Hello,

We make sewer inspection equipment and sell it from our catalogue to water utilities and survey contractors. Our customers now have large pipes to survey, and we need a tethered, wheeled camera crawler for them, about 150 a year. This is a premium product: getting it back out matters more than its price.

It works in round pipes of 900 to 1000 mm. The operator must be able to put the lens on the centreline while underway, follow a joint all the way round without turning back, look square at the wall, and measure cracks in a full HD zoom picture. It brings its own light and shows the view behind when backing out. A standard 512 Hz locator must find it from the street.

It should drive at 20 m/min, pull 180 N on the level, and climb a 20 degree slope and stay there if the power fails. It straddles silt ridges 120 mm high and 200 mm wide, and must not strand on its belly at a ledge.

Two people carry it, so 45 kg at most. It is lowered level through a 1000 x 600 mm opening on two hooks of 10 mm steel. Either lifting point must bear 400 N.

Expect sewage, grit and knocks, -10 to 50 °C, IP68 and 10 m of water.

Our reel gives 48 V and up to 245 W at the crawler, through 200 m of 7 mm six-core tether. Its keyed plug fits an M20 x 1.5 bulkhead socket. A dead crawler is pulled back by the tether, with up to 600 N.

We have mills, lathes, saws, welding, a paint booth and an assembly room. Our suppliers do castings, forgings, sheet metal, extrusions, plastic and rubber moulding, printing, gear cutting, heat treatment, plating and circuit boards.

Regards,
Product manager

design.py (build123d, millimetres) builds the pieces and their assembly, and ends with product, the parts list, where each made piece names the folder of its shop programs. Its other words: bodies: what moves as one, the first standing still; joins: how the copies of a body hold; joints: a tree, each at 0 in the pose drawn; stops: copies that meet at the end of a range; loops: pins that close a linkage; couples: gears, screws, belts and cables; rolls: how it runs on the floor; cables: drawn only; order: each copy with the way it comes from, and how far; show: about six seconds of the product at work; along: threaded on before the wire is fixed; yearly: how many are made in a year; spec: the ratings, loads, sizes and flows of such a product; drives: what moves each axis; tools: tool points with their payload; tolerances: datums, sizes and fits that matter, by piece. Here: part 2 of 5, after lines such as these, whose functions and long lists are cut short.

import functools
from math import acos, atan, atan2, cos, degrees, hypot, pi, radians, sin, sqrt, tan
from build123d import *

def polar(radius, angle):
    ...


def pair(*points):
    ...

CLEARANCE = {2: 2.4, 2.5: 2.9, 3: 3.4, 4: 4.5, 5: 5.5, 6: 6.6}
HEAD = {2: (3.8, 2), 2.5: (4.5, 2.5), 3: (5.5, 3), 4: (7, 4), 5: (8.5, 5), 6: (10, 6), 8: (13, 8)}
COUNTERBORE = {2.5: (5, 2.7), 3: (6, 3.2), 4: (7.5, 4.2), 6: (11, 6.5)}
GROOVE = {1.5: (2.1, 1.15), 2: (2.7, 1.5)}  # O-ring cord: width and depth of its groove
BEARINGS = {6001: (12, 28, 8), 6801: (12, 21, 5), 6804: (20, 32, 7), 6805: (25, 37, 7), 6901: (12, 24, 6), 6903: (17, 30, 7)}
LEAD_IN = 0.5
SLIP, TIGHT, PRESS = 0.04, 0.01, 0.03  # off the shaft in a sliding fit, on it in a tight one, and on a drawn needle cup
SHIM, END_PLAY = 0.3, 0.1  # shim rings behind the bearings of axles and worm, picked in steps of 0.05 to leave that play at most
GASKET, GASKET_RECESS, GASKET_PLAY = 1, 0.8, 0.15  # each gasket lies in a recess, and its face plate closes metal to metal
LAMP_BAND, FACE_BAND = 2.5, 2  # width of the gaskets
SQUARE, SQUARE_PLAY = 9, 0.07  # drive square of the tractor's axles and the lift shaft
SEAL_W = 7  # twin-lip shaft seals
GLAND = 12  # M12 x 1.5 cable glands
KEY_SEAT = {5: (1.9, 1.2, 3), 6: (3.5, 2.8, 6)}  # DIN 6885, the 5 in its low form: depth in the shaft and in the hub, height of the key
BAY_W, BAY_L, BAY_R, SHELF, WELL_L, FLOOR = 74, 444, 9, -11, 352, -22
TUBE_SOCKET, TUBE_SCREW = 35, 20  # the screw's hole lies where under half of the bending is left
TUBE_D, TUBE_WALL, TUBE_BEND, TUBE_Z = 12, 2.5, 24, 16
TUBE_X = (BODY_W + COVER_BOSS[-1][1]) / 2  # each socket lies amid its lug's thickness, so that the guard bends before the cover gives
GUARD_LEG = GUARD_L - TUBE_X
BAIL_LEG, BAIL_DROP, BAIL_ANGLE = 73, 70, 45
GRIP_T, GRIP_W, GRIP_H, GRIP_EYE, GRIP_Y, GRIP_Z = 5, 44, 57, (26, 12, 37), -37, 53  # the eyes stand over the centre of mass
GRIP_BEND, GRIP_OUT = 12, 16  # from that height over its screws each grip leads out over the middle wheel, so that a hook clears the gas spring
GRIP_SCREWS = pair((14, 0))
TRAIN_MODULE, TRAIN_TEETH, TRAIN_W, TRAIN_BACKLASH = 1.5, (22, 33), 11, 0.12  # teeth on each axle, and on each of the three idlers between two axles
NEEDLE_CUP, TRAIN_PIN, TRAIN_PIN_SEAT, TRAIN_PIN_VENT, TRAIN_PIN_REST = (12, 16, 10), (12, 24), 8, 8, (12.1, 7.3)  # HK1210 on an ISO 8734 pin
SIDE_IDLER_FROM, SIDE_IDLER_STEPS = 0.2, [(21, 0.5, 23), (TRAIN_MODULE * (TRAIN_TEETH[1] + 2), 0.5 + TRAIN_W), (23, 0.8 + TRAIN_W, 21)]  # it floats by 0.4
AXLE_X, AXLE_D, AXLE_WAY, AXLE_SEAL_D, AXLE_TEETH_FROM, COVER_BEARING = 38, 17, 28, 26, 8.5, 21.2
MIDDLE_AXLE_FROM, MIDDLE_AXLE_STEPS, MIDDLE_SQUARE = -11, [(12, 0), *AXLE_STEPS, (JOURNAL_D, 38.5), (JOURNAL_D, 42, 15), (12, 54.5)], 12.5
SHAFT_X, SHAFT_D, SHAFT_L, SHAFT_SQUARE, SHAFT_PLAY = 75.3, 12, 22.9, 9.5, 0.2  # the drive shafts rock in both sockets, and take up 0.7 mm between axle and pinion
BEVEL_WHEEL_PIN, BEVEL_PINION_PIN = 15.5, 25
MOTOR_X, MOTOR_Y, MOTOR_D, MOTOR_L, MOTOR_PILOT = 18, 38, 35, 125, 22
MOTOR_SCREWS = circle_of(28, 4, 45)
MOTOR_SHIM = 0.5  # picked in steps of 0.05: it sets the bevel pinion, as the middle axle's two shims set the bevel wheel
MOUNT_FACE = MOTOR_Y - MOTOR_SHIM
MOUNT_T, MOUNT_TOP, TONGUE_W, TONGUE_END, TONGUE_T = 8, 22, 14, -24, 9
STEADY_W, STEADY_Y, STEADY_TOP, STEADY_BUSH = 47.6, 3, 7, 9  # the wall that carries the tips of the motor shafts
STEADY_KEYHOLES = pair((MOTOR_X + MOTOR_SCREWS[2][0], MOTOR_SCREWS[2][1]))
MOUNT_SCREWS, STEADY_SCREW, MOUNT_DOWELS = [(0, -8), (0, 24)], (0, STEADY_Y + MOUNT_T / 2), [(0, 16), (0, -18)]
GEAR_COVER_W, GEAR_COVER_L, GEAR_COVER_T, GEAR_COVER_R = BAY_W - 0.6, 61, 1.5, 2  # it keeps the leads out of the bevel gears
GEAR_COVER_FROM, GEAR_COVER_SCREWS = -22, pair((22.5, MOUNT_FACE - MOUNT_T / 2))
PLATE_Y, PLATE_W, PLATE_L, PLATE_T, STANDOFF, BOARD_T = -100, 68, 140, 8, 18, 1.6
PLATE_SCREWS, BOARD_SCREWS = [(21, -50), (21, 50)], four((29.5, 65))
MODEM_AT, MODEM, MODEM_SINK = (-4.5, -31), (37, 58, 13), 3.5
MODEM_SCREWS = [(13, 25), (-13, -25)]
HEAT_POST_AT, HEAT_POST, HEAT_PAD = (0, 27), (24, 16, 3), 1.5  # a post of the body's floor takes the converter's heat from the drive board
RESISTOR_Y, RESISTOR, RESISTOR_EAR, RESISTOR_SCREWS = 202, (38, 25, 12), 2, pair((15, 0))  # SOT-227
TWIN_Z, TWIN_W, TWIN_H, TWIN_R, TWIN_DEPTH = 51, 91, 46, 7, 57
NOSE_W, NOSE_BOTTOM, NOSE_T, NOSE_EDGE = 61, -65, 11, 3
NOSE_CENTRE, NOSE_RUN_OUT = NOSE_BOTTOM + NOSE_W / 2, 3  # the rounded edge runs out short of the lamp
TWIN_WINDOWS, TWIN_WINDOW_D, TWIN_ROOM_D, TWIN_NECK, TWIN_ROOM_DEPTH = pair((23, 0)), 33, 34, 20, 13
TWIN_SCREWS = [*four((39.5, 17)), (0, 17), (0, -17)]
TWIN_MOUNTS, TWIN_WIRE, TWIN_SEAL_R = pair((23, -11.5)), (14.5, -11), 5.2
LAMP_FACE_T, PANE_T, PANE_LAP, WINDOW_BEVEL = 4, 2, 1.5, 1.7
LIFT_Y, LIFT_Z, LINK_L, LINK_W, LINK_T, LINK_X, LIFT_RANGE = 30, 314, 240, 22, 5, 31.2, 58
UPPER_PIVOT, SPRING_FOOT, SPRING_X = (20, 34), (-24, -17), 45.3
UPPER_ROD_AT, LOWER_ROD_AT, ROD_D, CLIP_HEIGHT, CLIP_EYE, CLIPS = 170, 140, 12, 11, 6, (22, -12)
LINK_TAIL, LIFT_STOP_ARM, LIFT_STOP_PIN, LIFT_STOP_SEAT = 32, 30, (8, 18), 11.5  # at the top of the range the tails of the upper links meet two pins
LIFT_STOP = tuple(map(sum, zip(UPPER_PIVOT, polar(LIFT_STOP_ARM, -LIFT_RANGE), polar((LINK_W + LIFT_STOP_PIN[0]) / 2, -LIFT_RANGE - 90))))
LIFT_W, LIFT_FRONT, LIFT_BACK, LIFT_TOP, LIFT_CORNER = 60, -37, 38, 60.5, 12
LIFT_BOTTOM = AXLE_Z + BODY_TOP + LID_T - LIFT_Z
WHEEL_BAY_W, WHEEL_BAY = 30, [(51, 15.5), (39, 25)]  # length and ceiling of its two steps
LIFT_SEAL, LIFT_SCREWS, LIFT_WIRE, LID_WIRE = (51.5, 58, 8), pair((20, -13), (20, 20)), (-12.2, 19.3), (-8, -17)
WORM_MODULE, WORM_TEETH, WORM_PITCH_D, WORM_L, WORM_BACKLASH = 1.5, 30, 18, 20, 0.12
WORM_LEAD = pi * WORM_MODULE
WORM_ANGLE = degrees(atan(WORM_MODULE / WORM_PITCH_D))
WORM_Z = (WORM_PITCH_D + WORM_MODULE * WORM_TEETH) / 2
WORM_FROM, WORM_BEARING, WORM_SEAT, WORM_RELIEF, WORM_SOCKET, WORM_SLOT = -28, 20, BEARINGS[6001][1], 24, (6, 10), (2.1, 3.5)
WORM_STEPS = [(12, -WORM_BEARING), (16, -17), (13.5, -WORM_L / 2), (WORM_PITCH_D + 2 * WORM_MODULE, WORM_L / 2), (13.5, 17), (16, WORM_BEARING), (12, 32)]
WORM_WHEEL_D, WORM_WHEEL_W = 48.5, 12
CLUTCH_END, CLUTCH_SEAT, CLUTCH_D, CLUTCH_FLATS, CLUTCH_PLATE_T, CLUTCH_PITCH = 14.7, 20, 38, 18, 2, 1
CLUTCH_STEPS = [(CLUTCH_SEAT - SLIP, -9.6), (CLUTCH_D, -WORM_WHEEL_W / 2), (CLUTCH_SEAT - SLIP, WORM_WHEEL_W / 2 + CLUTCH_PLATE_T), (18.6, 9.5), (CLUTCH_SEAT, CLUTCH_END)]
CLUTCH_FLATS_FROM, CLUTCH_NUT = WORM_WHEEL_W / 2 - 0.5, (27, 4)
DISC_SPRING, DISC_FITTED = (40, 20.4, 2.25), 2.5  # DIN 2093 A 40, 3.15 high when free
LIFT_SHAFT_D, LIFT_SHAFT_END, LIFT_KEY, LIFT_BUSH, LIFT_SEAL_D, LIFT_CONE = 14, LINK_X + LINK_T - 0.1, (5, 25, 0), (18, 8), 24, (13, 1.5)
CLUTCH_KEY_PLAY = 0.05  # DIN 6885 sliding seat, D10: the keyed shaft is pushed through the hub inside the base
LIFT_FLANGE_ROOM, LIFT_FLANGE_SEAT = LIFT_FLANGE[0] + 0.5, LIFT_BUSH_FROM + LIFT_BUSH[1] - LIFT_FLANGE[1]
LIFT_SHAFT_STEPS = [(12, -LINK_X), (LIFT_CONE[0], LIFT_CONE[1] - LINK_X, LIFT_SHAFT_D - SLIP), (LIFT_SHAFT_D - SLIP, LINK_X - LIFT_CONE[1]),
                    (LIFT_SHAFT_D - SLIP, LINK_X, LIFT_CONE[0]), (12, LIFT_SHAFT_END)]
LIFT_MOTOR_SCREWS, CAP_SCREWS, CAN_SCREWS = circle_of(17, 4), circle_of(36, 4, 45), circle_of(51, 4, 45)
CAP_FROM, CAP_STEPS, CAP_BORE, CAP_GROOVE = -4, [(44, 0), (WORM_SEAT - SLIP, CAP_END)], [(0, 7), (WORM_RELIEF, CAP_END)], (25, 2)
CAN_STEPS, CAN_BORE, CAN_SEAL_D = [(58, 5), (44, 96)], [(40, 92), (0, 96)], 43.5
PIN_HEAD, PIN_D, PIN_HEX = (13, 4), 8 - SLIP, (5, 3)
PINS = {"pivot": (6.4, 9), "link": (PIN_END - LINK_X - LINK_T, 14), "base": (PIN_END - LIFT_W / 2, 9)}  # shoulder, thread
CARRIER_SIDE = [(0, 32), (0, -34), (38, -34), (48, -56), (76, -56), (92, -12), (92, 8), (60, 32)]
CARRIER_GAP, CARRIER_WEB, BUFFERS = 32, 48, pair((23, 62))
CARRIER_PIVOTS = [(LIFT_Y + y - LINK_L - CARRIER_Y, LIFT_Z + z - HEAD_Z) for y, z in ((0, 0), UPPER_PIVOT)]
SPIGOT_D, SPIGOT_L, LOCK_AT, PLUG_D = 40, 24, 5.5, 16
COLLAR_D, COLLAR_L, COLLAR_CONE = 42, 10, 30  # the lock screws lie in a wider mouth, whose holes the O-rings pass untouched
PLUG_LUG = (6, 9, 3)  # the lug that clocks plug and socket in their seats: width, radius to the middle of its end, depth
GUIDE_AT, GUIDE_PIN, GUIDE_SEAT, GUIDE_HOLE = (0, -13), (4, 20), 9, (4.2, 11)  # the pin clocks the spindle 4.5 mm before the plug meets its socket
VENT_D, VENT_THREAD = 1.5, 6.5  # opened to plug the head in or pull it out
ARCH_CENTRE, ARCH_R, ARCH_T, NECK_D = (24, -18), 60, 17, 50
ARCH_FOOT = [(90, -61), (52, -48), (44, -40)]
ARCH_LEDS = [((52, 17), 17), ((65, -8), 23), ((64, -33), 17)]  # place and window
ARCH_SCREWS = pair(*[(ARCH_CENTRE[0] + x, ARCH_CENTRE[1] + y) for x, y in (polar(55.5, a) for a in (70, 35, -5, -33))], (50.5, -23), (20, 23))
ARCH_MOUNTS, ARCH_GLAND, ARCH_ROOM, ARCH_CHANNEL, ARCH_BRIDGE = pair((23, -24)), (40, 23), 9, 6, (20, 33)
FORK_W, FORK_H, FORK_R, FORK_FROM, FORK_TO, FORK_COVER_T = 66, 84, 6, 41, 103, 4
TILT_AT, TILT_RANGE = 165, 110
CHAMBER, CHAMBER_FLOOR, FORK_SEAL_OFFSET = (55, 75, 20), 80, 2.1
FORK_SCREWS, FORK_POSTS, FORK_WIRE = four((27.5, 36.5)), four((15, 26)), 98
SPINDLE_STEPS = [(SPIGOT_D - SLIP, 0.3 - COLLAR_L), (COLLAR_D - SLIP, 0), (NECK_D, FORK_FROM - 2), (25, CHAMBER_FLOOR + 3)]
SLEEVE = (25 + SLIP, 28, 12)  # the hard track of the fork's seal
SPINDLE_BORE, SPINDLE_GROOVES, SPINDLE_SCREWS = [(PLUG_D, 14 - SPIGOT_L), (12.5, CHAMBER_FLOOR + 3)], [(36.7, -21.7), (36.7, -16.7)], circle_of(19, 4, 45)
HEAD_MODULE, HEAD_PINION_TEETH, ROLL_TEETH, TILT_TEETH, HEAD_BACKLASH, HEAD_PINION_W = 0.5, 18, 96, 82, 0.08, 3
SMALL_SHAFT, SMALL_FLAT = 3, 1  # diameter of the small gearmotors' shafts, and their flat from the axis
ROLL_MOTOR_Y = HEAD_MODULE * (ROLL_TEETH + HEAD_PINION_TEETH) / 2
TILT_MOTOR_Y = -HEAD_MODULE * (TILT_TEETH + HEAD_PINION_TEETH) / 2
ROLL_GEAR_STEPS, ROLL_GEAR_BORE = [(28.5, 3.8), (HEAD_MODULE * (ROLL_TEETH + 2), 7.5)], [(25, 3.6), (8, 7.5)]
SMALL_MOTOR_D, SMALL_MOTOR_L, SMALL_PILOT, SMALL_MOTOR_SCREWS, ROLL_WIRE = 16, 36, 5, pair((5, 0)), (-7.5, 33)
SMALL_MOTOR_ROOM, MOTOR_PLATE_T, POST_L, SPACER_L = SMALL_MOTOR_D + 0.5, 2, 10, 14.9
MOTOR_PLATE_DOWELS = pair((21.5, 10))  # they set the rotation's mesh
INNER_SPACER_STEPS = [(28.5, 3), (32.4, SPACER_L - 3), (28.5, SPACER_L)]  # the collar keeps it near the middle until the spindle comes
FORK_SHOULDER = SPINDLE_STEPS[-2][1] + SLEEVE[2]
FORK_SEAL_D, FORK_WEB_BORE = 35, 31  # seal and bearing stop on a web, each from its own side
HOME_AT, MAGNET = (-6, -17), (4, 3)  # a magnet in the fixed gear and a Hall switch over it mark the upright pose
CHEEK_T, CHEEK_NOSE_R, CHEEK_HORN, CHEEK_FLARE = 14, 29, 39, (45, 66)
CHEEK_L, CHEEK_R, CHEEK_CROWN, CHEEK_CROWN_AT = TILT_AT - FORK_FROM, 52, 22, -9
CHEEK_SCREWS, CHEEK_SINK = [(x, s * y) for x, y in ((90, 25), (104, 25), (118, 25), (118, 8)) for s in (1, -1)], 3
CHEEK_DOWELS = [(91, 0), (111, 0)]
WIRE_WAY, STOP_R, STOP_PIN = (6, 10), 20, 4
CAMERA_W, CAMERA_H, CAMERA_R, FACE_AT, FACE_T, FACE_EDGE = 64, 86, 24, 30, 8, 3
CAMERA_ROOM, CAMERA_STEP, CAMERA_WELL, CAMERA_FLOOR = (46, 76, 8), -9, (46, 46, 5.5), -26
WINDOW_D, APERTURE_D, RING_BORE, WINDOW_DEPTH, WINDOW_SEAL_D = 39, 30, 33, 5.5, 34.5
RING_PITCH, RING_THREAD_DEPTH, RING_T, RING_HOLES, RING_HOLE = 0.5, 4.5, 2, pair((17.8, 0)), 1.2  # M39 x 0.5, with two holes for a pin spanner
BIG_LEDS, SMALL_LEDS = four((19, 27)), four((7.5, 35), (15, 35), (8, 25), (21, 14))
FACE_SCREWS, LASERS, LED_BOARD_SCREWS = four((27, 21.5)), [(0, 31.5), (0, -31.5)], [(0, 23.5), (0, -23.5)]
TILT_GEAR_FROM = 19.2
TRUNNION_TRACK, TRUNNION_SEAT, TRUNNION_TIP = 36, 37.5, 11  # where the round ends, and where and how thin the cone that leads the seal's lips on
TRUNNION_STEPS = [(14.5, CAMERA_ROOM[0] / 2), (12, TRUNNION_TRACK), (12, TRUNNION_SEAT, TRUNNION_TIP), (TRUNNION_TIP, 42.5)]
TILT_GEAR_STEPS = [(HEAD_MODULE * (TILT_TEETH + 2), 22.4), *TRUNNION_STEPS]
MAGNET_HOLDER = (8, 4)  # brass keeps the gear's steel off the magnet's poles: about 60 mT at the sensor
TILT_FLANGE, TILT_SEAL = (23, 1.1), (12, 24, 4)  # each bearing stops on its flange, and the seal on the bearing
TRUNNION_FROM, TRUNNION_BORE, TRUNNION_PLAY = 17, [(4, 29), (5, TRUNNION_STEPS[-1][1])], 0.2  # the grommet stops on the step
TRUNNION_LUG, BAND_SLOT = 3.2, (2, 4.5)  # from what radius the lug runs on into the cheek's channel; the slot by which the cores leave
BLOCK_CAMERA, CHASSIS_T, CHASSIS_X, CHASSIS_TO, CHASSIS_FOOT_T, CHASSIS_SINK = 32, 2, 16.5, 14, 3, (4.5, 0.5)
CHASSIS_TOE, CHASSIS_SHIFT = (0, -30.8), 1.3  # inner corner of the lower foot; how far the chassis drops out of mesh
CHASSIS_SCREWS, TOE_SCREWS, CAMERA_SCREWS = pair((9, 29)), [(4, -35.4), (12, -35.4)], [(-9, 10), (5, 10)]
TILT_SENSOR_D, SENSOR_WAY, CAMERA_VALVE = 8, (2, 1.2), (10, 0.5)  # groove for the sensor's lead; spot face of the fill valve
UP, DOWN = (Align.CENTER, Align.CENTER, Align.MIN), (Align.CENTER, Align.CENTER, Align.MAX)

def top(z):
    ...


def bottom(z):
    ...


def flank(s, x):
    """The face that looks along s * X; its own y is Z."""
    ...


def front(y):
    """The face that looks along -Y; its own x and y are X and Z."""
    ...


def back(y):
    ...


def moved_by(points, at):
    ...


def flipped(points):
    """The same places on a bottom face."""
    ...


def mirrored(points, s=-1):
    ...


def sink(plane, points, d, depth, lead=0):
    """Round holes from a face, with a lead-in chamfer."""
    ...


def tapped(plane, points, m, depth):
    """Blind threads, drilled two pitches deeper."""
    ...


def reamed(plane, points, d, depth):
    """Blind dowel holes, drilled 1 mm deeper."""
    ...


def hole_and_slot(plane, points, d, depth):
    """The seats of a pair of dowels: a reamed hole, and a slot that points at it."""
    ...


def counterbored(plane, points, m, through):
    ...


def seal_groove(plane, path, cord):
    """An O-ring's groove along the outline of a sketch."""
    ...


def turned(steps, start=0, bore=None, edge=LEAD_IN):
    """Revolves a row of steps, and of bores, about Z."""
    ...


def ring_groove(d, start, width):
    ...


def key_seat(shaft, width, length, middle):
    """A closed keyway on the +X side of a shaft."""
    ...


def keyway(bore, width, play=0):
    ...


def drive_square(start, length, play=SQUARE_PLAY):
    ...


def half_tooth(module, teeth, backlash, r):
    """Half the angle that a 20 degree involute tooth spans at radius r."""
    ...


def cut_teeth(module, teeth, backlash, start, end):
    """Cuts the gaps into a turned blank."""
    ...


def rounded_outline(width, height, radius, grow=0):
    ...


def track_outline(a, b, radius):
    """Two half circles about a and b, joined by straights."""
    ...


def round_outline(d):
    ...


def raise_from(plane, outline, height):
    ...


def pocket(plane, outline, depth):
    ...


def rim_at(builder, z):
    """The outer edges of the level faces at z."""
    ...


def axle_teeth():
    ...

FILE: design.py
def make_middle_axle():
    length = MIDDLE_AXLE_STEPS[-1][1]
    with BuildPart() as axle:
        turned(MIDDLE_AXLE_STEPS, MIDDLE_AXLE_FROM)
        axle_teeth()
        drive_square(length - MIDDLE_SQUARE, MIDDLE_SQUARE)
        tapped(top(length), [(0, 0)], 5, 12)
        sink(front(-6), [(0, MOTOR_X + BEVEL_WHEEL_PIN - AXLE_X)], 4, 12)
    return axle.part


def make_side_idler():
    start, end, length = (step[1] for step in SIDE_IDLER_STEPS)
    with BuildPart() as idler:
        turned(SIDE_IDLER_STEPS, SIDE_IDLER_FROM, bore=[(NEEDLE_CUP[1], length)])
        cut_teeth(TRAIN_MODULE, TRAIN_TEETH[1], TRAIN_BACKLASH, start, end)
    return idler.part


def make_drive_shaft():
    with BuildPart() as shaft:
        turned([(SHAFT_D, SHAFT_L + SHAFT_SQUARE)], -SHAFT_SQUARE)
        for start in (-SHAFT_SQUARE, SHAFT_L):
            drive_square(start, SHAFT_SQUARE, SHAFT_PLAY)
    return shaft.part


def make_motor_mount():
    face = MOUNT_FACE - MOUNT_T
    with BuildPart() as mount:
        with BuildSketch(top(FLOOR)) as plan:
            with Locations((0, face + MOUNT_T / 2)):
                Rectangle(BAY_W - 0.2, MOUNT_T)
            with Locations((0, STEADY_Y + MOUNT_T / 2)):
                Rectangle(STEADY_W, MOUNT_T)
            with Locations((0, (face + TONGUE_END) / 2)):
                Rectangle(TONGUE_W, face - TONGUE_END)
            fillet([v for v in plan.vertices() if abs(v.X) < TONGUE_W], 5.5)
        extrude(amount=TONGUE_T)
        with Locations((0, face + MOUNT_T / 2, FLOOR)):
            Box(BAY_W - 0.2, MOUNT_T, MOUNT_TOP - FLOOR, align=UP)
        with Locations((0, STEADY_Y + MOUNT_T / 2, FLOOR)):
            Box(STEADY_W, MOUNT_T, STEADY_TOP - FLOOR, align=UP)
        sink(front(STEADY_Y), pair((MOTOR_X, 0)), STEADY_BUSH, MOUNT_T)
        sink(front(STEADY_Y), STEADY_KEYHOLES, COUNTERBORE[3][0], MOUNT_T)
        sink(top(FLOOR + TONGUE_T), MOUNT_SCREWS, CLEARANCE[4], TONGUE_T)
        sink(top(STEADY_TOP), [STEADY_SCREW], CLEARANCE[4], STEADY_TOP - FLOOR)
        hole_and_slot(top(FLOOR + TONGUE_T), MOUNT_DOWELS, 4, TONGUE_T)
        for s in (1, -1):
            sink(back(MOUNT_FACE), [(s * MOTOR_X, 0)], MOTOR_PILOT, MOUNT_T, LEAD_IN)
            sink(back(MOUNT_FACE), moved_by(MOTOR_SCREWS, (s * MOTOR_X, 0)), CLEARANCE[3], MOUNT_T)
        tapped(top(MOUNT_TOP), GEAR_COVER_SCREWS, 3, 7.5)
    return mount.part


def make_gear_cover():
    with BuildPart() as cover:
        with BuildSketch(), Locations((0, GEAR_COVER_FROM + GEAR_COVER_L / 2)):
            RectangleRounded(GEAR_COVER_W, GEAR_COVER_L, GEAR_COVER_R)
        extrude(amount=GEAR_COVER_T)
        sink(top(GEAR_COVER_T), GEAR_COVER_SCREWS, CLEARANCE[3], GEAR_COVER_T)
    return cover.part


def make_motor_shim():
    with BuildPart() as shim:
        Cylinder(MOTOR_D / 2, MOTOR_SHIM, align=UP)
        sink(top(MOTOR_SHIM), [(0, 0)], MOTOR_PILOT + 0.3, MOTOR_SHIM)
        sink(top(MOTOR_SHIM), MOTOR_SCREWS, CLEARANCE[3], MOTOR_SHIM)
    return shim.part


def make_board_plate():
    with BuildPart() as plate:
        raise_from(top(0), rounded_outline(PLATE_W, PLATE_L, 4), PLATE_T)
        pocket(top(PLATE_T), Pos(*HEAT_POST_AT) * rounded_outline(*HEAT_POST, 1), PLATE_T)
        sink(top(PLATE_T), PLATE_SCREWS, CLEARANCE[4], PLATE_T)
        sink(top(PLATE_T), BOARD_SCREWS + moved_by(MODEM_SCREWS, MODEM_AT), 3, PLATE_T)
    return plate.part


def make_drive_board():
    with BuildPart() as board:
        raise_from(top(0), rounded_outline(PLATE_W, PLATE_L, 4), BOARD_T)
        sink(top(BOARD_T), BOARD_SCREWS, 3.2, BOARD_T)
    return board.part


def bent_tube(path, wall=None):
    """A tube, or without a wall a bar, whose two ends stand in the side covers' lugs, each with a hole for its upright screw."""
    with BuildPart() as tube:
        with BuildSketch(Plane((TUBE_X, 0, 0), z_dir=(0, 1, 0))):
            Circle(TUBE_D / 2)
            if wall:
                Circle(TUBE_D / 2 - wall, mode=Mode.SUBTRACT)
        sweep(path=path)
        sink(top(TUBE_D), pair((TUBE_X, TUBE_SOCKET - TUBE_SCREW)), CLEARANCE[3], 2 * TUBE_D)
    return tube.part


def make_guard():
    """Bright drawn and solid, since the crawler is carried by it"""
    with BuildLine() as path:
        Line((TUBE_X, 0), (TUBE_X, GUARD_LEG))
        CenterArc((0, GUARD_LEG), TUBE_X, 0, 180)
        Line((-TUBE_X, GUARD_LEG), (-TUBE_X, 0))
    return bent_tube(path.line)


def make_towing_bail():
    out, up = polar(BAIL_DROP, -BAIL_ANGLE)
    half = [(TUBE_X, 0, 0), (TUBE_X, BAIL_LEG, 0), (TUBE_X, BAIL_LEG + out, up)]
    with BuildLine() as path:
        FilletPolyline(*half, *[(-x, y, z) for x, y, z in half[::-1]], radius=TUBE_BEND)
    return bent_tube(path.line, TUBE_WALL)


def make_lowering_grip():
    """A foot on the side cover, and an eye that stands further out."""
    inside = [(-8, 0), (GRIP_BEND, 0), (GRIP_BEND + GRIP_OUT, GRIP_OUT), (GRIP_H, GRIP_OUT)]
    with BuildPart() as grip:
        with BuildSketch(Plane.YZ) as side_view:
            Polygon(*inside, *moved_by(inside, (-0.42 * GRIP_T, GRIP_T))[::-1], align=None)
            fillet([v for v in side_view.vertices() if 0 < v.X < GRIP_EYE[2]], 6)
        extrude(amount=GRIP_W, both=True)
        with BuildSketch(top(-1)):
            with Locations((0, GRIP_H / 2 - 7)):
                RectangleRounded(GRIP_W, GRIP_H, 7)
            with Locations((0, GRIP_EYE[2])):
                SlotOverall(*GRIP_EYE[:2], mode=Mode.SUBTRACT)
        extrude(amount=GRIP_W, mode=Mode.INTERSECT)
        sink(top(GRIP_T), GRIP_SCREWS, 5, GRIP_T)
    return grip.part


# ---------------------------------------------------------------- lamps


def twin_room(grow=0):
    with BuildSketch() as room:
        with Locations(*TWIN_WINDOWS):
            Circle(TWIN_ROOM_D / 2 + grow)
        Rectangle(2 * TWIN_WINDOWS[0][0], TWIN_NECK + 2 * grow)
        fillet([v for v in room.vertices() if abs(abs(v.Y) - TWIN_NECK / 2 - grow) < 1e-3], 2)
    return room.sketch


def twin_seal_path():
    return track_outline(*flipped(TWIN_MOUNTS), TWIN_SEAL_R)


def nose_blend():
    """What the rounded edge takes off the half round of the nose, with a run-out at each end."""
    reach = NOSE_W / 2 + NOSE_RUN_OUT
    with BuildSketch(Plane.XZ) as section:
        with Locations((reach, NOSE_T - NOSE_EDGE)):
            Rectangle(NOSE_EDGE + NOSE_RUN_OUT, 2 * NOSE_EDGE, align=(Align.MAX, Align.MIN))
        with Locations((NOSE_W / 2 - NOSE_EDGE, NOSE_T - NOSE_EDGE)):
            Circle(NOSE_EDGE, mode=Mode.SUBTRACT)
    with BuildPart() as run_out:
        revolve(section.sketch, Axis((reach, 0, 0), (0, 0, -1)), 180)
    with BuildPart() as waste:
        revolve(section.sketch, Axis((0, 0, 0), (0, 0, -1)), 180)
        add([run_out.part, run_out.part.mirror(Plane.YZ)])
    return Pos(0, NOSE_CENTRE) * waste.part


def make_twin_lamp_housing():
    floor, blend = TWIN_DEPTH - TWIN_ROOM_DEPTH, nose_blend()
    with BuildPart() as housing:
        with BuildSketch() as foot:
            RectangleRounded(TWIN_W, TWIN_H, TWIN_R)
            with Locations((0, (NOSE_BOTTOM + TWIN_H / 2 - 1) / 2)):
                SlotOverall(TWIN_H / 2 - 1 - NOSE_BOTTOM, NOSE_W, rotation=90)
            fillet([v for v in foot.vertices() if abs(v.Y + TWIN_H / 2) < 1e-3 and abs(v.X) < NOSE_W / 2 + 1], 5.5)
        extrude(amount=NOSE_T)
        add(blend, mode=Mode.SUBTRACT)
        raise_from(top(0), rounded_outline(TWIN_W, TWIN_H, TWIN_R), TWIN_DEPTH)
        pocket(top(TWIN_DEPTH), twin_room(), TWIN_ROOM_DEPTH)
        pocket(top(TWIN_DEPTH), twin_room(LAMP_BAND + GASKET_PLAY), GASKET_RECESS)
        tapped(top(TWIN_DEPTH), TWIN_SCREWS, 2.5, 7.5)
        tapped(top(floor), TWIN_WINDOWS, 2.5, 6.5)
        sink(top(floor), TWIN_MOUNTS, COUNTERBORE[4][0], floor - 12)
        sink(top(floor), TWIN_MOUNTS, CLEARANCE[4], floor)
        sink(top(floor), [TWIN_WIRE], 5, floor)
        seal_groove(bottom(0), twin_seal_path(), 1.5)
    return housing.part


def lamp_face(outline, windows, screws):
    """A face plate with chamfered windows, seats for the panes behind them, and sunk screws."""
    raise_from(top(0), outline, LAMP_FACE_T)
    for at, d in windows:
        sink(top(LAMP_FACE_T), [at], d, LAMP_FACE_T, WINDOW_BEVEL)
        sink(bottom(0), flipped([at]), d + 2 * PANE_LAP, PANE_T)
    sink(top(LAMP_FACE_T), screws, CLEARANCE[2.5], LAMP_FACE_T)
    sink(top(LAMP_FACE_T), screws, COUNTERBORE[2.5][0], 2.5)


def make_twin_lamp_face():
    with BuildPart() as face:
        lamp_face(rounded_outline(TWIN_W, TWIN_H, TWIN_R), [(at, TWIN_WINDOW_D) for at in TWIN_WINDOWS], TWIN_SCREWS)
    return face.part


def make_twin_lamp_gasket():
    with BuildPart() as gasket:
        raise_from(top(0), twin_room(LAMP_BAND), GASKET)
        pocket(top(GASKET), twin_room(), GASKET)
    return gasket.part


def make_twin_lamp_board():
    with BuildPart() as board:
        raise_from(top(0), twin_room(-0.5), BOARD_T)
        sink(top(BOARD_T), TWIN_WINDOWS, 2.7, BOARD_T)
    return board.part


def arch_windows():
    return [((s * x, y), d) for s in (1, -1) for (x, y), d in ARCH_LEDS]


def arch_outline():
    x, y = ARCH_CENTRE
    with BuildSketch() as outline:
        with Locations((0, y)):
            SlotCenterToCenter(2 * x, 2 * ARCH_R)
        below = ARCH_FOOT[::-1] + [(ARCH_FOOT[0][0], -100)]
        Polygon(*(below + mirrored(below)[::-1])[::-1], align=None, mode=Mode.SUBTRACT)
        fillet([v for v in outline.vertices() if v.Y <= ARCH_FOOT[-1][1] + 1e-3], 6.5)
        Circle(NECK_D / 2 + 0.25, mode=Mode.SUBTRACT)
    return outline.sketch


def arch_room(grow=0):
    """The rooms of the six LEDs and of the gland, and the wire channel that joins them."""
    way = [at for at, _ in ARCH_LEDS[::-1]] + [ARCH_GLAND, ARCH_BRIDGE]
    way += mirrored(way)[::-1]
    channels = [track_outline(a, b, ARCH_CHANNEL / 2 + grow) for a, b in zip(way, way[1:])]
    with BuildSketch() as room:
        for at, d in [*arch_windows(), (ARCH_GLAND, GLAND)]:
            with Locations(at):
                Circle((d + 1) / 2 + grow)
        for channel in channels:
            add(channel)
    return room.sketch


def make_arched_lamp_housing():
    with BuildPart() as housing:
        raise_from(top(0), arch_outline(), ARCH_T)
        pocket(top(ARCH_T), arch_room(), ARCH_ROOM)
        pocket(top(ARCH_T), arch_room(LAMP_BAND + GASKET_PLAY), GASKET_RECESS)
        sink(top(ARCH_T), [ARCH_GLAND], GLAND, ARCH_T)
        tapped(top(ARCH_T), ARCH_SCREWS, 2.5, 7.5)
        sink(top(ARCH_T), ARCH_MOUNTS, CLEARANCE[4], ARCH_T)
        sink(top(ARCH_T), ARCH_MOUNTS, *COUNTERBORE[4])
    return housing.part


def make_arched_lamp_face():
    with BuildPart() as face:
        lamp_face(arch_outline(), arch_windows(), ARCH_SCREWS)
        sink(top(LAMP_FACE_T), ARCH_MOUNTS, COUNTERBORE[4][0], LAMP_FACE_T)
    return face.part


def make_arched_lamp_gasket():
    with BuildPart() as gasket:
        raise_from(top(0), arch_room(LAMP_BAND), GASKET)
        pocket(top(GASKET), arch_room(), GASKET)
    return gasket.part


# ---------------------------------------------------------------- lift


def make_lift_base():
    worm = [(0, WORM_Z)]
    with BuildPart() as base:
        with BuildSketch(front(LIFT_BACK)) as end_view:
            with Locations((0, (LIFT_BOTTOM + LIFT_TOP) / 2)):
                Rectangle(LIFT_W, LIFT_TOP - LIFT_BOTTOM)
            chamfer(end_view.vertices().group_by(Axis.Y)[-1], LIFT_CORNER)
        extrude(amount=LIFT_BACK - LIFT_FRONT)
        for length, ceiling in WHEEL_BAY:
            pocket(bottom(LIFT_BOTTOM), rounded_outline(WHEEL_BAY_W, length, 5.5), ceiling - LIFT_BOTTOM)
        seal_groove(bottom(LIFT_BOTTOM), rounded_outline(*LIFT_SEAL), 2)
        tapped(bottom(LIFT_BOTTOM), flipped(LIFT_SCREWS), 5, 9.5)
        sink(front(LIFT_FRONT), worm, WORM_SEAT, -WORM_FROM - LIFT_FRONT, LEAD_IN)
        sink(front(LIFT_FRONT), worm, WORM_RELIEF, LIFT_BACK - 5 - LIFT_FRONT)
        tapped(front(LIFT_FRONT), moved_by(CAP_SCREWS, worm[0]), 3, 7)
        sink(back(LIFT_BACK), worm, 12, 5)
        sink(back(LIFT_BACK), moved_by(LIFT_MOTOR_SCREWS, worm[0]), CLEARANCE[2.5], 5)
        sink(back(LIFT_BACK), mirrored([LIFT_WIRE]), 4.5, 23)
        tapped(back(LIFT_BACK), moved_by(CAN_SCREWS, worm[0]), 3, 6)
        seal_groove(back(LIFT_BACK), Pos(*worm[0]) * round_outline(CAN_SEAL_D), 1.5)
        for s in (1, -1):
            wall = flank(s, LIFT_W / 2)
            sink(flank(s, LIFT_FLANGE_SEAT), [(0, 0)], LIFT_BUSH[0], LIFT_FLANGE_SEAT, LEAD_IN)
            sink(wall, [(0, 0)], LIFT_FLANGE_ROOM, LIFT_W / 2 - LIFT_FLANGE_SEAT)
            sink(wall, [(0, 0)], LIFT_SEAL_D, SEAL_W, LEAD_IN)
            reamed(wall, mirrored([LIFT_STOP], s), LIFT_STOP_PIN[0], LIFT_STOP_SEAT)
            tapped(wall, mirrored([UPPER_PIVOT], s), 6, 10.5)
        tapped(flank(-1, LIFT_W / 2), mirrored([SPRING_FOOT]), 6, 10.5)
    return base.part


def worm_gap():
    """The gap between two turns: its width at the root, and the root's radius."""
    return WORM_LEAD / 2 + WORM_BACKLASH - 2.5 * WORM_MODULE * tan(radians(20)), WORM_PITCH_D / 2 - 1.25 * WORM_MODULE


def make_worm():
    (width, root), depth = worm_gap(), 2.25 * WORM_MODULE + 0.2
    mouth = width + 2 * depth * tan(radians(20))
    section = Wire.make_polygon([(root, 0, -width / 2), (root + depth, 0, -mouth / 2), (root + depth, 0, mouth / 2), (root, 0, width / 2)])
    turn = Solid.sweep(Face(section), Wire(Edge.make_helix(WORM_LEAD, WORM_LEAD, root)), is_frenet=True)
    end = WORM_STEPS[-1][1]
    with BuildPart() as worm:
        turned(WORM_STEPS, WORM_FROM, bore=[(0, end - WORM_SOCKET[1]), (WORM_SOCKET[0], end)])
        for k in range(-3, 3):
            add(Pos(0, 0, k * WORM_LEAD) * turn, mode=Mode.SUBTRACT, clean=False)
        with Locations(top(end)):
            Box(20, *WORM_SLOT, align=DOWN, mode=Mode.SUBTRACT)
    return worm.part


def make_clutch_hub():
    with BuildPart() as hub:
        turned(CLUTCH_STEPS, -CLUTCH_END, bore=[(LIFT_SHAFT_D, CLUTCH_END)], edge=0.3)
        keyway(LIFT_SHAFT_D, LIFT_KEY[0], CLUTCH_KEY_PLAY)
        with Locations(*[(0, s * CLUTCH_FLATS, CLUTCH_FLATS_FROM) for s in (1, -1)]):
            Box(CLUTCH_SEAT, CLUTCH_FLATS, CLUTCH_END, align=UP, mode=Mode.SUBTRACT)
    return hub.part


def make_clutch_plate():
    with BuildSketch() as hole:
        Circle(CLUTCH_SEAT / 2 + 0.15)
        Rectangle(CLUTCH_D, CLUTCH_FLATS + 0.2, mode=Mode.INTERSECT)
    with BuildPart() as plate:
        Cylinder(DISC_SPRING[0] / 2, CLUTCH_PLATE_T, align=UP)
        pocket(top(CLUTCH_PLATE_T), hole.sketch, CLUTCH_PLATE_T)
    return plate.part


def make_lift_shaft():
    with BuildPart() as shaft:
        turned(LIFT_SHAFT_STEPS, -LIFT_SHAFT_END)
        key_seat(LIFT_SHAFT_D, *LIFT_KEY)
        drive_square(LINK_X, LINK_T)
        drive_square(-LINK_X - LINK_T, LINK_T)
        tapped(top(LIFT_SHAFT_END), [(0, 0)], 5, 10)
        tapped(bottom(-LIFT_SHAFT_END), [(0, 0)], 5, 10)
    return shaft.part


def make_worm_cap():
    with BuildPart() as cap:
        turned(CAP_STEPS, CAP_FROM, bore=CAP_BORE)
        ring_groove(*CAP_GROOVE, GROOVE[2][0])
        sink(top(0), CAP_SCREWS, CLEARANCE[3], -CAP_FROM)
    return cap.part


def make_motor_can():
    with BuildPart() as can:
        turned(CAN_STEPS, bore=CAN_BORE)
        sink(top(CAN_STEPS[0][1]), CAN_SCREWS, CLEARANCE[3], CAN_STEPS[0][1])
    return can.part


def make_lower_link():
    with BuildPart() as link:
        raise_from(top(0), track_outline((0, 0), (LINK_L, 0), LINK_W / 2), LINK_T)
        Box(SQUARE, SQUARE, LINK_T, align=UP, mode=Mode.SUBTRACT)
        sink(top(LINK_T), [(LINK_L, 0)], 10, LINK_T)
        sink(top(LINK_T), [(LOWER_ROD_AT, 0)], 6.2, LINK_T)
    return link.part


def make_upper_link():
    with BuildPart() as link:
        raise_from(top(0), track_outline((-LINK_TAIL, 0), (LINK_L, 0), LINK_W / 2), LINK_T)
        sink(top(LINK_T), [(0, 0), (LINK_L, 0)], 10, LINK_T)
        sink(top(LINK_T), [(UPPER_ROD_AT, 0)], 6.2, LINK_T)
    return link.part


def make_cross_rod():
    with BuildPart() as rod:
        turned([(ROD_D, LINK_X)], -LINK_X)
        tapped(top(LINK_X), [(0, 0)], 6, 13)
        tapped(bottom(-LINK_X), [(0, 0)], 6, 13)
    return rod.part


def pin_steps(kind):
    """A shoulder screw; the shoulder seats at z = 0."""
    shoulder, thread = PINS[kind]
    return [(6, -2), (4.6, 0), (PIN_D, shoulder), (PIN_HEAD[0], shoulder + PIN_HEAD[1])], -thread


def make_pin(kind):
    steps, start = pin_steps(kind)
    (across, depth), end = PIN_HEX, steps[-1][1]
    with BuildPart() as pin:
        turned(steps, start, bore=[(0, end - depth - 0.8), (across, end)], edge=0.3)
        with BuildSketch(top(end)):
            RegularPolygon(across / 2, 6, major_radius=False)
        extrude(amount=-depth, mode=Mode.SUBTRACT)
    return pin.part


def make_pivot_pin():
    return make_pin("pivot")


def make_upper_spring_pin():
    return make_pin("link")

def make_lower_spring_pin():
    return make_pin("base")


def lug_outline(play=0):
    return track_outline((0, 0), (0, PLUG_LUG[1]), (PLUG_LUG[0] - play) / 2)


def make_carrier():
    with BuildPart() as carrier:
        with BuildSketch(Plane.YZ) as side_view:
            Polygon(*CARRIER_SIDE, align=None)
            fillet([v for v in side_view.vertices() if v.X > 0], 7)
        extrude(amount=LIFT_W / 2, both=True)
        with Locations((0, CARRIER_WEB, 0)):
            Box(CARRIER_GAP, 100, 200, align=(Align.CENTER, Align.MIN, Align.CENTER), mode=Mode.SUBTRACT)
        sink(front(0), [(0, 0)], SPIGOT_D, SPIGOT_L + 1)  # head plug: 40 mm spigot with two O-rings
        sink(front(0), [(0, 0)], COLLAR_D, COLLAR_L, LEAD_IN)
        with Locations(front(COLLAR_L)):
            Cone(SPIGOT_D / 2, COLLAR_D / 2, (COLLAR_D - SPIGOT_D) / 2 / tan(radians(COLLAR_CONE)), align=DOWN, mode=Mode.SUBTRACT)
        tapped(top(CARRIER_SIDE[0][1]), [(0, SPIGOT_L)], 4, VENT_THREAD)
        sink(top(CARRIER_SIDE[0][1]), [(0, SPIGOT_L)], VENT_D, CARRIER_SIDE[0][1])
        sink(front(0), [(0, 0)], PLUG_D, SPIGOT_L + 13)
        pocket(front(SPIGOT_L + 1), lug_outline(), PLUG_LUG[2])
        reamed(front(SPIGOT_L + 1), [GUIDE_AT], GUIDE_PIN[0], GUIDE_SEAT)
        sink(front(0), [(0, 0)], GLAND, CARRIER_WEB)
        tapped(front(0), ARCH_MOUNTS, 4, 9.5)
        for s in (1, -1):
            sink(flank(s, LIFT_W / 2), mirrored(CARRIER_PIVOTS, s), 6, (LIFT_W - CARRIER_GAP) / 2)
            counterbored(flank(s, LIFT_W / 2), [(s * LOCK_AT, 0)], 4, LIFT_W / 2)
    return carrier.part


# ---------------------------------------------------------------- camera head


def make_spindle():
    with BuildPart() as spindle:
        turned(SPINDLE_STEPS, -SPIGOT_L, bore=SPINDLE_BORE)
        for d, start in SPINDLE_GROOVES:
            ring_groove(d, start, GROOVE[2][0])
        pocket(top(PLUG_LUG[2] - SPIGOT_L), lug_outline(), PLUG_LUG[2])
        sink(bottom(-SPIGOT_L), flipped([GUIDE_AT]), *GUIDE_HOLE, LEAD_IN)
        tapped(top(SPINDLE_STEPS[-1][1]), SPINDLE_SCREWS, 2.5, 6.5)
        for s in (1, -1):
            tapped(flank(s, COLLAR_D / 2), [(0, -LOCK_AT)], 4, 8.5)
    return spindle.part


def make_seal_sleeve():
    bore, outside, length = SLEEVE
    with BuildPart() as sleeve:
        turned([(outside, length)], bore=[(bore, length)], edge=0.3)
    return sleeve.part


def fork_seal_path():
    return rounded_outline(*CHAMBER, FORK_SEAL_OFFSET)


def on_fork_side(points):
    return [(y, TILT_AT - x) for x, y in points]


def make_fork_base():
    floor = top(CHAMBER_FLOOR)
    with BuildPart() as base:
        raise_from(top(FORK_FROM), rounded_outline(FORK_W, FORK_H, FORK_R), FORK_TO - FORK_FROM)
        pocket(top(FORK_TO), rounded_outline(*CHAMBER), FORK_TO - CHAMBER_FLOOR)
        seal_groove(top(FORK_TO), fork_seal_path(), 1.5)
        tapped(top(FORK_TO), FORK_SCREWS, 3, 7)
        sink(floor, [(0, 0)], 37, CHAMBER_FLOOR - FORK_SHOULDER, LEAD_IN)
        sink(floor, [(0, 0)], FORK_WEB_BORE, CHAMBER_FLOOR)
        sink(bottom(FORK_FROM), [(0, 0)], FORK_SEAL_D, SEAL_W + LEAD_IN, LEAD_IN)
        reamed(floor, MOTOR_PLATE_DOWELS, 3, 6)
        sink(floor, [(0, ROLL_MOTOR_Y)], SMALL_MOTOR_ROOM, SMALL_MOTOR_L + 0.5)
        sink(floor, [ROLL_WIRE], 5, SMALL_MOTOR_L + 0.5)
        tapped(floor, FORK_POSTS, 3, 7.5)
        for s in (1, -1):
            tapped(flank(s, FORK_W / 2), on_fork_side(CHEEK_SCREWS), 4, 10.2)
            reamed(flank(s, FORK_W / 2), on_fork_side(CHEEK_DOWELS), 4, 7)
        sink(flank(-1, FORK_W / 2), [(0, FORK_WIRE)], 5, FORK_W / 4)
        sink(front(-FORK_H / 2), [(0, FORK_WIRE - 3)], 5, FORK_H / 4)
    return base.part


def make_fork_cover():
    with BuildPart() as cover:
        raise_from(top(0), rounded_outline(FORK_W, FORK_H, FORK_R), FORK_COVER_T)
        sink(top(FORK_COVER_T), FORK_SCREWS, CLEARANCE[3], FORK_COVER_T)
    return cover.part


def make_bearing_spacer():
    with BuildPart() as spacer:
        turned([(37 - 2 * SLIP, SPACER_L)], bore=[(33, SPACER_L)], edge=0.3)
    return spacer.part


def make_inner_spacer():
    with BuildPart() as spacer:
        turned(INNER_SPACER_STEPS, bore=[(25 + 2 * SLIP, SPACER_L)], edge=0.3)
    return spacer.part


def make_motor_plate():
    with BuildPart() as plate:
        raise_from(top(0), rounded_outline(*CHAMBER, -0.3), MOTOR_PLATE_T)
        face = top(MOTOR_PLATE_T)
        sink(face, [(0, 0)], 33, MOTOR_PLATE_T)
        sink(face, [(0, ROLL_MOTOR_Y)], SMALL_PILOT, MOTOR_PLATE_T)
        sink(face, moved_by(SMALL_MOTOR_SCREWS, (0, ROLL_MOTOR_Y)), CLEARANCE[2], MOTOR_PLATE_T)
        sink(face, FORK_POSTS, CLEARANCE[3], MOTOR_PLATE_T)
        hole_and_slot(face, MOTOR_PLATE_DOWELS, 3, MOTOR_PLATE_T)
        pocket(face, track_outline(ROLL_WIRE, (ROLL_WIRE[0] - 4, FORK_H / 2), 2), MOTOR_PLATE_T)
    return plate.part


def make_roll_gear():
    (_, start), (_, end) = ROLL_GEAR_STEPS
    with BuildPart() as gear:
        turned(ROLL_GEAR_STEPS, bore=ROLL_GEAR_BORE, edge=0.3)
        cut_teeth(HEAD_MODULE, ROLL_TEETH, HEAD_BACKLASH, start, end)
        sink(top(end), SPINDLE_SCREWS, CLEARANCE[2.5], end - ROLL_GEAR_BORE[0][1])
        sink(top(end), [HOME_AT], MAGNET[0] + 0.1, end - start)
    return gear.part


def make_head_board():
    with BuildPart() as board:
        raise_from(top(0), rounded_outline(*CHAMBER, -1), BOARD_T)
        sink(top(BOARD_T), FORK_POSTS, 3.2, BOARD_T)
        sink(top(BOARD_T), [(0, 0)], 5.1, BOARD_T)
        sink(top(BOARD_T), [(ROLL_WIRE[0], ROLL_WIRE[1] - 1)], 4, BOARD_T)
    return board.part


def cheek_crown():
    """The barrel about the head's axis, with its round nose, that gives a cheek its outside."""
    axis, at, r = -FORK_W / 2, CHEEK_CROWN_AT, CHEEK_CROWN
    with BuildPart() as barrel:
        with BuildSketch(Plane.XZ) as section:
            Polygon((at - r, axis), (CHEEK_L + 1, axis), (CHEEK_L + 1, axis + CHEEK_R), (at - r, axis + CHEEK_R), align=None)
            fillet(section.vertices().group_by(Axis.Y)[-1].sort_by(Axis.X)[0], r)
        revolve(axis=Axis((0, 0, axis), (1, 0, 0)))
    return barrel.part


def make_cheek():
    crown, (width, depth) = cheek_crown(), WIRE_WAY
    with BuildSketch() as stop_groove:
        with BuildLine(mode=Mode.PRIVATE) as arc:
            CenterArc((0, 0), STOP_R, 180 - TILT_RANGE - 1, 2 * TILT_RANGE + 2)
        SlotArc(arc.edge(), STOP_PIN + 1)
    with BuildPart() as cheek:
        with BuildSketch() as side_view:
            edge = [(0, CHEEK_NOSE_R), (CHEEK_FLARE[0], CHEEK_NOSE_R), (CHEEK_FLARE[1], CHEEK_HORN), (CHEEK_L, CHEEK_HORN)]
            Polygon(*flipped(edge), *edge[::-1], align=None)
            fillet([v for v in side_view.vertices() if abs(v.X - CHEEK_FLARE[0]) < 1e-3], 30)
            Circle(CHEEK_NOSE_R)
        extrude(amount=CHEEK_T)
        add(crown, mode=Mode.INTERSECT)
        sink(bottom(0), [(0, 0)], 12, TRUNNION_SEAT + TRUNNION_PLAY - FORK_W / 2, LEAD_IN)
        pocket(bottom(0), track_outline((-6, 0), (TILT_AT - FORK_WIRE, 0), width / 2), depth)
        pocket(bottom(0), stop_groove.sketch, 3.5)
        sink(top(CHEEK_T), CHEEK_SCREWS, CLEARANCE[4], CHEEK_T)
        sink(top(CHEEK_T), CHEEK_SCREWS, COUNTERBORE[4][0], CHEEK_SINK)
        hole_and_slot(bottom(0), CHEEK_DOWELS, 4, 5.5)
    return cheek.part


def camera_outline():
    return rounded_outline(CAMERA_W, CAMERA_H, CAMERA_R)


def make_camera_housing():
    mouth = top(FACE_AT)
    with BuildPart() as housing:
        with BuildSketch():
            RectangleRounded(CAMERA_W, CAMERA_H, CAMERA_R)
            split(bisect_by=Plane.XZ, keep=Keep.TOP)
        revolve(axis=Axis.X, revolution_arc=180)
        raise_from(top(0), camera_outline(), FACE_AT)
        pocket(mouth, rounded_outline(*CAMERA_ROOM, FACE_BAND + GASKET_PLAY), GASKET_RECESS)
        pocket(mouth, rounded_outline(*CAMERA_ROOM), FACE_AT - CAMERA_STEP)
        pocket(mouth, rounded_outline(*CAMERA_WELL), FACE_AT - CAMERA_FLOOR)
        tapped(mouth, FACE_SCREWS, 2.5, 7.5)
        tapped(top(CAMERA_STEP), CHASSIS_SCREWS + TOE_SCREWS, 2.5, 6)
        sink(bottom(-CAMERA_H / 2), [(0, 0)], *CAMERA_VALVE)
        tapped(bottom(CAMERA_VALVE[1] - CAMERA_H / 2), [(0, 0)], 5, 6.5)
        sink(bottom(-CAMERA_H / 2), [(0, 0)], 2, CAMERA_H / 2)
        for s in (1, -1):
            sink(flank(s, CAMERA_W / 2), [(0, 0)], TILT_SEAL[1], TILT_SEAL[2] + TILT_FLANGE[1], LEAD_IN)
            sink(flank(s, CAMERA_W / 2 - TILT_SEAL[2] - TILT_FLANGE[1]), [(0, 0)], *BEARINGS[6801][1:], LEAD_IN)
        reamed(flank(1, CAMERA_W / 2), [(0, STOP_R)], STOP_PIN, 6)
    return housing.part


def make_face_plate():
    face, seat = top(FACE_T), top(FACE_T - WINDOW_DEPTH)
    with BuildPart() as plate:
        raise_from(top(0), camera_outline(), FACE_T)
        fillet(rim_at(plate, FACE_T), FACE_EDGE)
        sink(face, [(0, 0)], WINDOW_D, RING_THREAD_DEPTH, 2)
        sink(face, [(0, 0)], WINDOW_D - RING_PITCH, WINDOW_DEPTH)
        sink(face, [(0, 0)], APERTURE_D, FACE_T)
        seal_groove(seat, round_outline(WINDOW_SEAL_D), 1.5)
        sink(face, BIG_LEDS, 10, 3, 0.6)
        sink(face, BIG_LEDS, 7, FACE_T)
        sink(face, SMALL_LEDS, 3.5, FACE_T, 0.7)
        counterbored(face, FACE_SCREWS, 2.5, FACE_T)
        sink(face, LASERS, 2, FACE_T)
        sink(bottom(0), LASERS, 6, 5)
        tapped(bottom(0), LED_BOARD_SCREWS, 2, 4.2)
    return plate.part


def make_face_gasket():
    with BuildPart() as gasket:
        raise_from(top(0), rounded_outline(*CAMERA_ROOM, FACE_BAND), GASKET)
        pocket(top(GASKET), rounded_outline(*CAMERA_ROOM), GASKET)
    return gasket.part


def make_window_ring():
    with BuildPart() as ring:
        turned([(WINDOW_D, RING_T)], bore=[(RING_BORE, RING_T)], edge=0)
        sink(top(RING_T), RING_HOLES, RING_HOLE, RING_T)
    return ring.part


def make_led_board():
    with BuildPart() as board:
        raise_from(top(0), rounded_outline(*CAMERA_ROOM, -0.3), BOARD_T)
        sink(top(BOARD_T), [(0, 0)], APERTURE_D, BOARD_T)
        sink(top(BOARD_T), LASERS, 6.5, BOARD_T)
        sink(top(BOARD_T), LED_BOARD_SCREWS, 2.2, BOARD_T)
    return board.part


def tang(play=SLIP):
    """Two flats on a trunnion's tip that fit a cheek's channel."""
    with Locations(*[(0, s * (WIRE_WAY[0] - play + 8) / 2, TRUNNION_SEAT) for s in (1, -1)]):
        Box(20, 8, 20, align=UP, mode=Mode.SUBTRACT)


def make_tilt_gear():
    with BuildPart() as gear:
        turned(TILT_GEAR_STEPS, TILT_GEAR_FROM, edge=0.3)
        cut_teeth(HEAD_MODULE, TILT_TEETH, HEAD_BACKLASH, TILT_GEAR_FROM, TILT_GEAR_STEPS[0][1])
        tang()
        sink(bottom(TILT_GEAR_FROM), [(0, 0)], *MAGNET_HOLDER)
    return gear.part


def make_magnet_holder():
    d, length = MAGNET_HOLDER
    with BuildPart() as holder:
        turned([(d - SLIP, length)], bore=[(MAGNET[0] + 0.1, MAGNET[1]), (0, length)], edge=0.3)
    return holder.part


def make_wire_trunnion():
    with BuildPart() as trunnion:
        turned(TRUNNION_STEPS, TRUNNION_FROM, edge=0.3)
        sink(bottom(TRUNNION_FROM), [(0, 0)], TRUNNION_BORE[0][0], TRUNNION_SEAT - TRUNNION_FROM, 0.3)
        sink(top(TRUNNION_SEAT), [(0, 0)], TRUNNION_BORE[1][0], TRUNNION_SEAT - TRUNNION_BORE[0][1])
        pocket(bottom(TRUNNION_FROM), track_outline((0, 0), (-TRUNNION_STEPS[0][0] / 2, 0), BAND_SLOT[0] / 2), BAND_SLOT[1])
        tang(TRUNNION_PLAY)
        with Locations((TRUNNION_LUG, 0, TRUNNION_SEAT)):
            Box(20, 20, 20, align=(Align.MAX, Align.CENTER, Align.MIN), mode=Mode.SUBTRACT)
    return trunnion.part


def flatted_outline(grow=0):
    with BuildSketch() as outline:
        Circle(SMALL_SHAFT / 2 + grow)
        split(bisect_by=Plane.YZ.offset(SMALL_FLAT + grow), keep=Keep.BOTTOM)
    return outline.sketch


def make_head_pinion():
    with BuildPart() as pinion:
        turned([(HEAD_MODULE * (HEAD_PINION_TEETH + 2), HEAD_PINION_W)], edge=0.2)
        pocket(top(HEAD_PINION_W), flatted_outline(), HEAD_PINION_W)
        cut_teeth(HEAD_MODULE, HEAD_PINION_TEETH, HEAD_BACKLASH, 0, HEAD_PINION_W)
    return pinion.part


def make_chassis():
    """A wall that carries the tilt motor from ledge to ledge of the housing, and a deck for the zoom camera; its upper foot lies against the roof, which sets the mesh."""
    deck, outer, roof = BLOCK_CAMERA / 2, CHASSIS_X + CHASSIS_T, CAMERA_ROOM[1] / 2
    (toe_x, toe_y), motor, room = CHASSIS_TOE, [(TILT_MOTOR_Y, z) for z, _ in SMALL_MOTOR_SCREWS], rounded_outline(*CAMERA_ROOM)
    with BuildSketch() as plan:
        Polygon((-deck, roof), (-deck, deck), (CHASSIS_X, deck), (CHASSIS_X, toe_y), (toe_x, toe_y), (toe_x, -roof), (outer, -roof), (outer, roof), align=None)
        fillet([v for v in plan.vertices() if abs(v.X - CHASSIS_X) < 1e-3], 2.8)
        add(room, mode=Mode.INTERSECT)
        add(Pos(0, CHASSIS_SHIFT) * room, mode=Mode.INTERSECT)
    with BuildPart() as chassis:
        raise_from(top(CAMERA_STEP), plan.sketch, CHASSIS_TO - CAMERA_STEP)
        for y in (deck + CHASSIS_T + roof, -roof):
            pocket(top(CHASSIS_TO), Pos(CHASSIS_X - roof, y) * rounded_outline(2 * roof, 2 * roof, 3.5), CHASSIS_TO - CAMERA_STEP - CHASSIS_FOOT_T)
        foot = top(CAMERA_STEP + CHASSIS_FOOT_T)
        sink(foot, CHASSIS_SCREWS, CLEARANCE[2.5], CHASSIS_FOOT_T)
        for x, y in TOE_SCREWS:
            pocket(foot, track_outline((x, y), (x, -roof), CLEARANCE[2.5] / 2), CHASSIS_FOOT_T)
        sink(front(deck), CAMERA_SCREWS, CLEARANCE[2], CHASSIS_T)
        sink(flank(-1, 0), mirrored([(TILT_MOTOR_Y, 0)]), SMALL_MOTOR_ROOM, CHASSIS_X)
        wall = flank(1, outer)
        sink(wall, [(TILT_MOTOR_Y, 0)], SMALL_PILOT, CHASSIS_T)
        sink(wall, motor, CLEARANCE[2], CHASSIS_T)
        sink(wall, motor, *CHASSIS_SINK)
        sink(wall, [(0, 0)], TILT_SENSOR_D, CHASSIS_T)
        pocket(wall, track_outline((0, 0), (0, CHASSIS_TO), SENSOR_WAY[0] / 2), SENSOR_WAY[1])
    return chassis.part


# ---------------------------------------------------------------- bought parts, to their catalogue sizes


@functools.cache
def make_cap_screw(m, length):
    d, h = HEAD[m]
    with BuildPart() as screw:
        turned([(m, 0), (d, h)], -length, edge=0.08 * m)
        with BuildSketch(top(h)):
            RegularPolygon(0.4 * m, 6, major_radius=False)
        extrude(amount=-0.55 * h, mode=Mode.SUBTRACT)
    return screw.part


@functools.cache
def make_low_screw(m, length, d, h):
    """A button or pan head screw."""
    with BuildPart() as screw:
        Cylinder(m / 2, length, align=DOWN)
        Cylinder(d / 2, h, align=UP)
        fillet(rim_at(screw, h), 0.6 * h)
        with BuildSketch(top(h)):
            RegularPolygon(m / 3, 6, major_radius=False)
        extrude(amount=-0.6 * h, mode=Mode.SUBTRACT)
    return screw.part


@functools.cache
def make_ring(bore, outside, length, edge=0):
    """A washer, spacer or plain bush; without a bore a pin, pane or pad."""
    with BuildPart() as ring:
        turned([(outside, length)], bore=[(bore, length)], edge=edge)
    return ring.part


def make_dowel(d, length):
    return make_ring(0, d, length, 0.1 * d)


def make_spring_pin(d, length):
    return make_ring(0.6 * d, d + SLIP, length, 0.05 * d)


def make_inner_ring(number):
    d, outside, width = BEARINGS[number]
    return make_ring(d, d + 0.32 * (outside - d), width, 0.3)


def make_outer_ring(number):
    d, outside, width = BEARINGS[number]
    return make_ring(d + 0.32 * (outside - d) + 0.6, outside, width, 0.3)


def make_flanged_ring(number, flange):
    d, outside, width = BEARINGS[number]
    return make_stepped([(outside, width - flange[1]), (flange[0], width)], bore=[(d + 0.32 * (outside - d) + 0.6, width)], edge=0.15)


def make_shim(bore, number):
    return make_ring(bore, BEARINGS[number][1] - 0.1, SHIM)


@functools.cache
def make_lip_seal(d, outside, width):
    """A pressure seal with two lips back to back, one toward the gas and one toward the water, and grease between them."""
    r, rim, middle = d / 2, outside / 2, width / 2
    half = [(rim, middle), (rim - 1, middle), (rim - 1, 0.5), (r + 1.9, 0.5), (r + 1.3, middle - 0.3), (r + 0.4, middle - 0.3), (r - 0.15, middle - 0.9), (r + 0.9, 0.3)]
    section = moved_by(half + flipped(half)[::-1], (0, middle))
    with BuildPart() as seal:
        with BuildSketch(Plane.XZ):
            Polygon(*section, align=None)
        revolve(axis=Axis.Z)
    return seal.part


@functools.cache
def make_o_ring(bore, cord):
    with BuildPart() as ring:
        Torus((bore + cord) / 2, cord / 2)
    return ring.part


def make_cord_ring(path, cord):
    """An O-ring as it lies in a groove whose mouth is at z = 0."""
    line = Pos(0, 0, cord / 2 - GROOVE[cord][1]) * path.face().outer_wire()
    with BuildPart() as ring:
        with BuildSketch(Plane(line @ 0, z_dir=line % 0)):
            Circle(cord / 2)
        sweep(path=line)
    return ring.part


@functools.cache
def make_key(shaft, width, length, middle):
    """DIN 6885 A, as it lies in its shaft."""
    with BuildPart() as key:
        with BuildSketch(flank(1, shaft / 2 - KEY_SEAT[width][0])), Locations((0, middle)):
            SlotOverall(length, width, rotation=90)
        extrude(amount=KEY_SEAT[width][2])
    return key.part


def make_worm_wheel():
    """A throated wheel: each gap follows the worm round, at its lead angle. A tooth crosses +X."""
    m, pitch = WORM_MODULE, WORM_MODULE * WORM_TEETH / 2
    side_line = [polar(pitch + k * m, 180 / WORM_TEETH - half_tooth(m, WORM_TEETH, WORM_BACKLASH, pitch + k * m)) for k in (-1.25, -0.6, 0, 0.6, 1.3)]
    section = Face(Wire.make_polygon([(x, y, 0) for x, y in side_line + flipped(side_line)[::-1]]))
    hob = Axis((WORM_Z + 3 * m, 0, 0), (0, 1, 0))
    gap = Solid.revolve(section.rotate(hob, -40), 80, hob).rotate(Axis.X, -WORM_ANGLE)
    with BuildPart() as wheel:
        turned([(WORM_WHEEL_D, WORM_WHEEL_W / 2)], -WORM_WHEEL_W / 2, bore=[(CLUTCH_SEAT, WORM_WHEEL_W / 2)], edge=0.3)
        Torus(WORM_Z, WORM_PITCH_D / 2 - m, mode=Mode.SUBTRACT)
        with PolarLocations(0, WORM_TEETH, 180 / WORM_TEETH):
            add(gap, mode=Mode.SUBTRACT)
    return wheel.part


def make_disc_spring():
    outside, bore, t = DISC_SPRING
    with BuildPart() as spring:
        with BuildSketch(Plane.XZ):
            Polygon((outside / 2, 0), (outside / 2, t), (bore / 2, DISC_FITTED), (bore / 2, DISC_FITTED - t), align=None)
        revolve(axis=Axis.Z)
    return spring.part


def make_clutch_nut():
    across, height = CLUTCH_NUT
    return make_fitting([(across - 1, height)], 0, [(CLUTCH_SEAT, height)], across, height)


def make_heat_pad(outline, thickness):
    with BuildPart() as pad:
        raise_from(top(0), rounded_outline(*outline), thickness)
    return pad.part


def make_brake_resistor():
    length, width, height = RESISTOR
    with BuildPart() as resistor:
        raise_from(top(0), rounded_outline(length, width, 4), RESISTOR_EAR)
        raise_from(top(0), rounded_outline(length - 17, width, 1), height)
        sink(top(RESISTOR_EAR), RESISTOR_SCREWS, 4.2, RESISTOR_EAR)
    return resistor.part
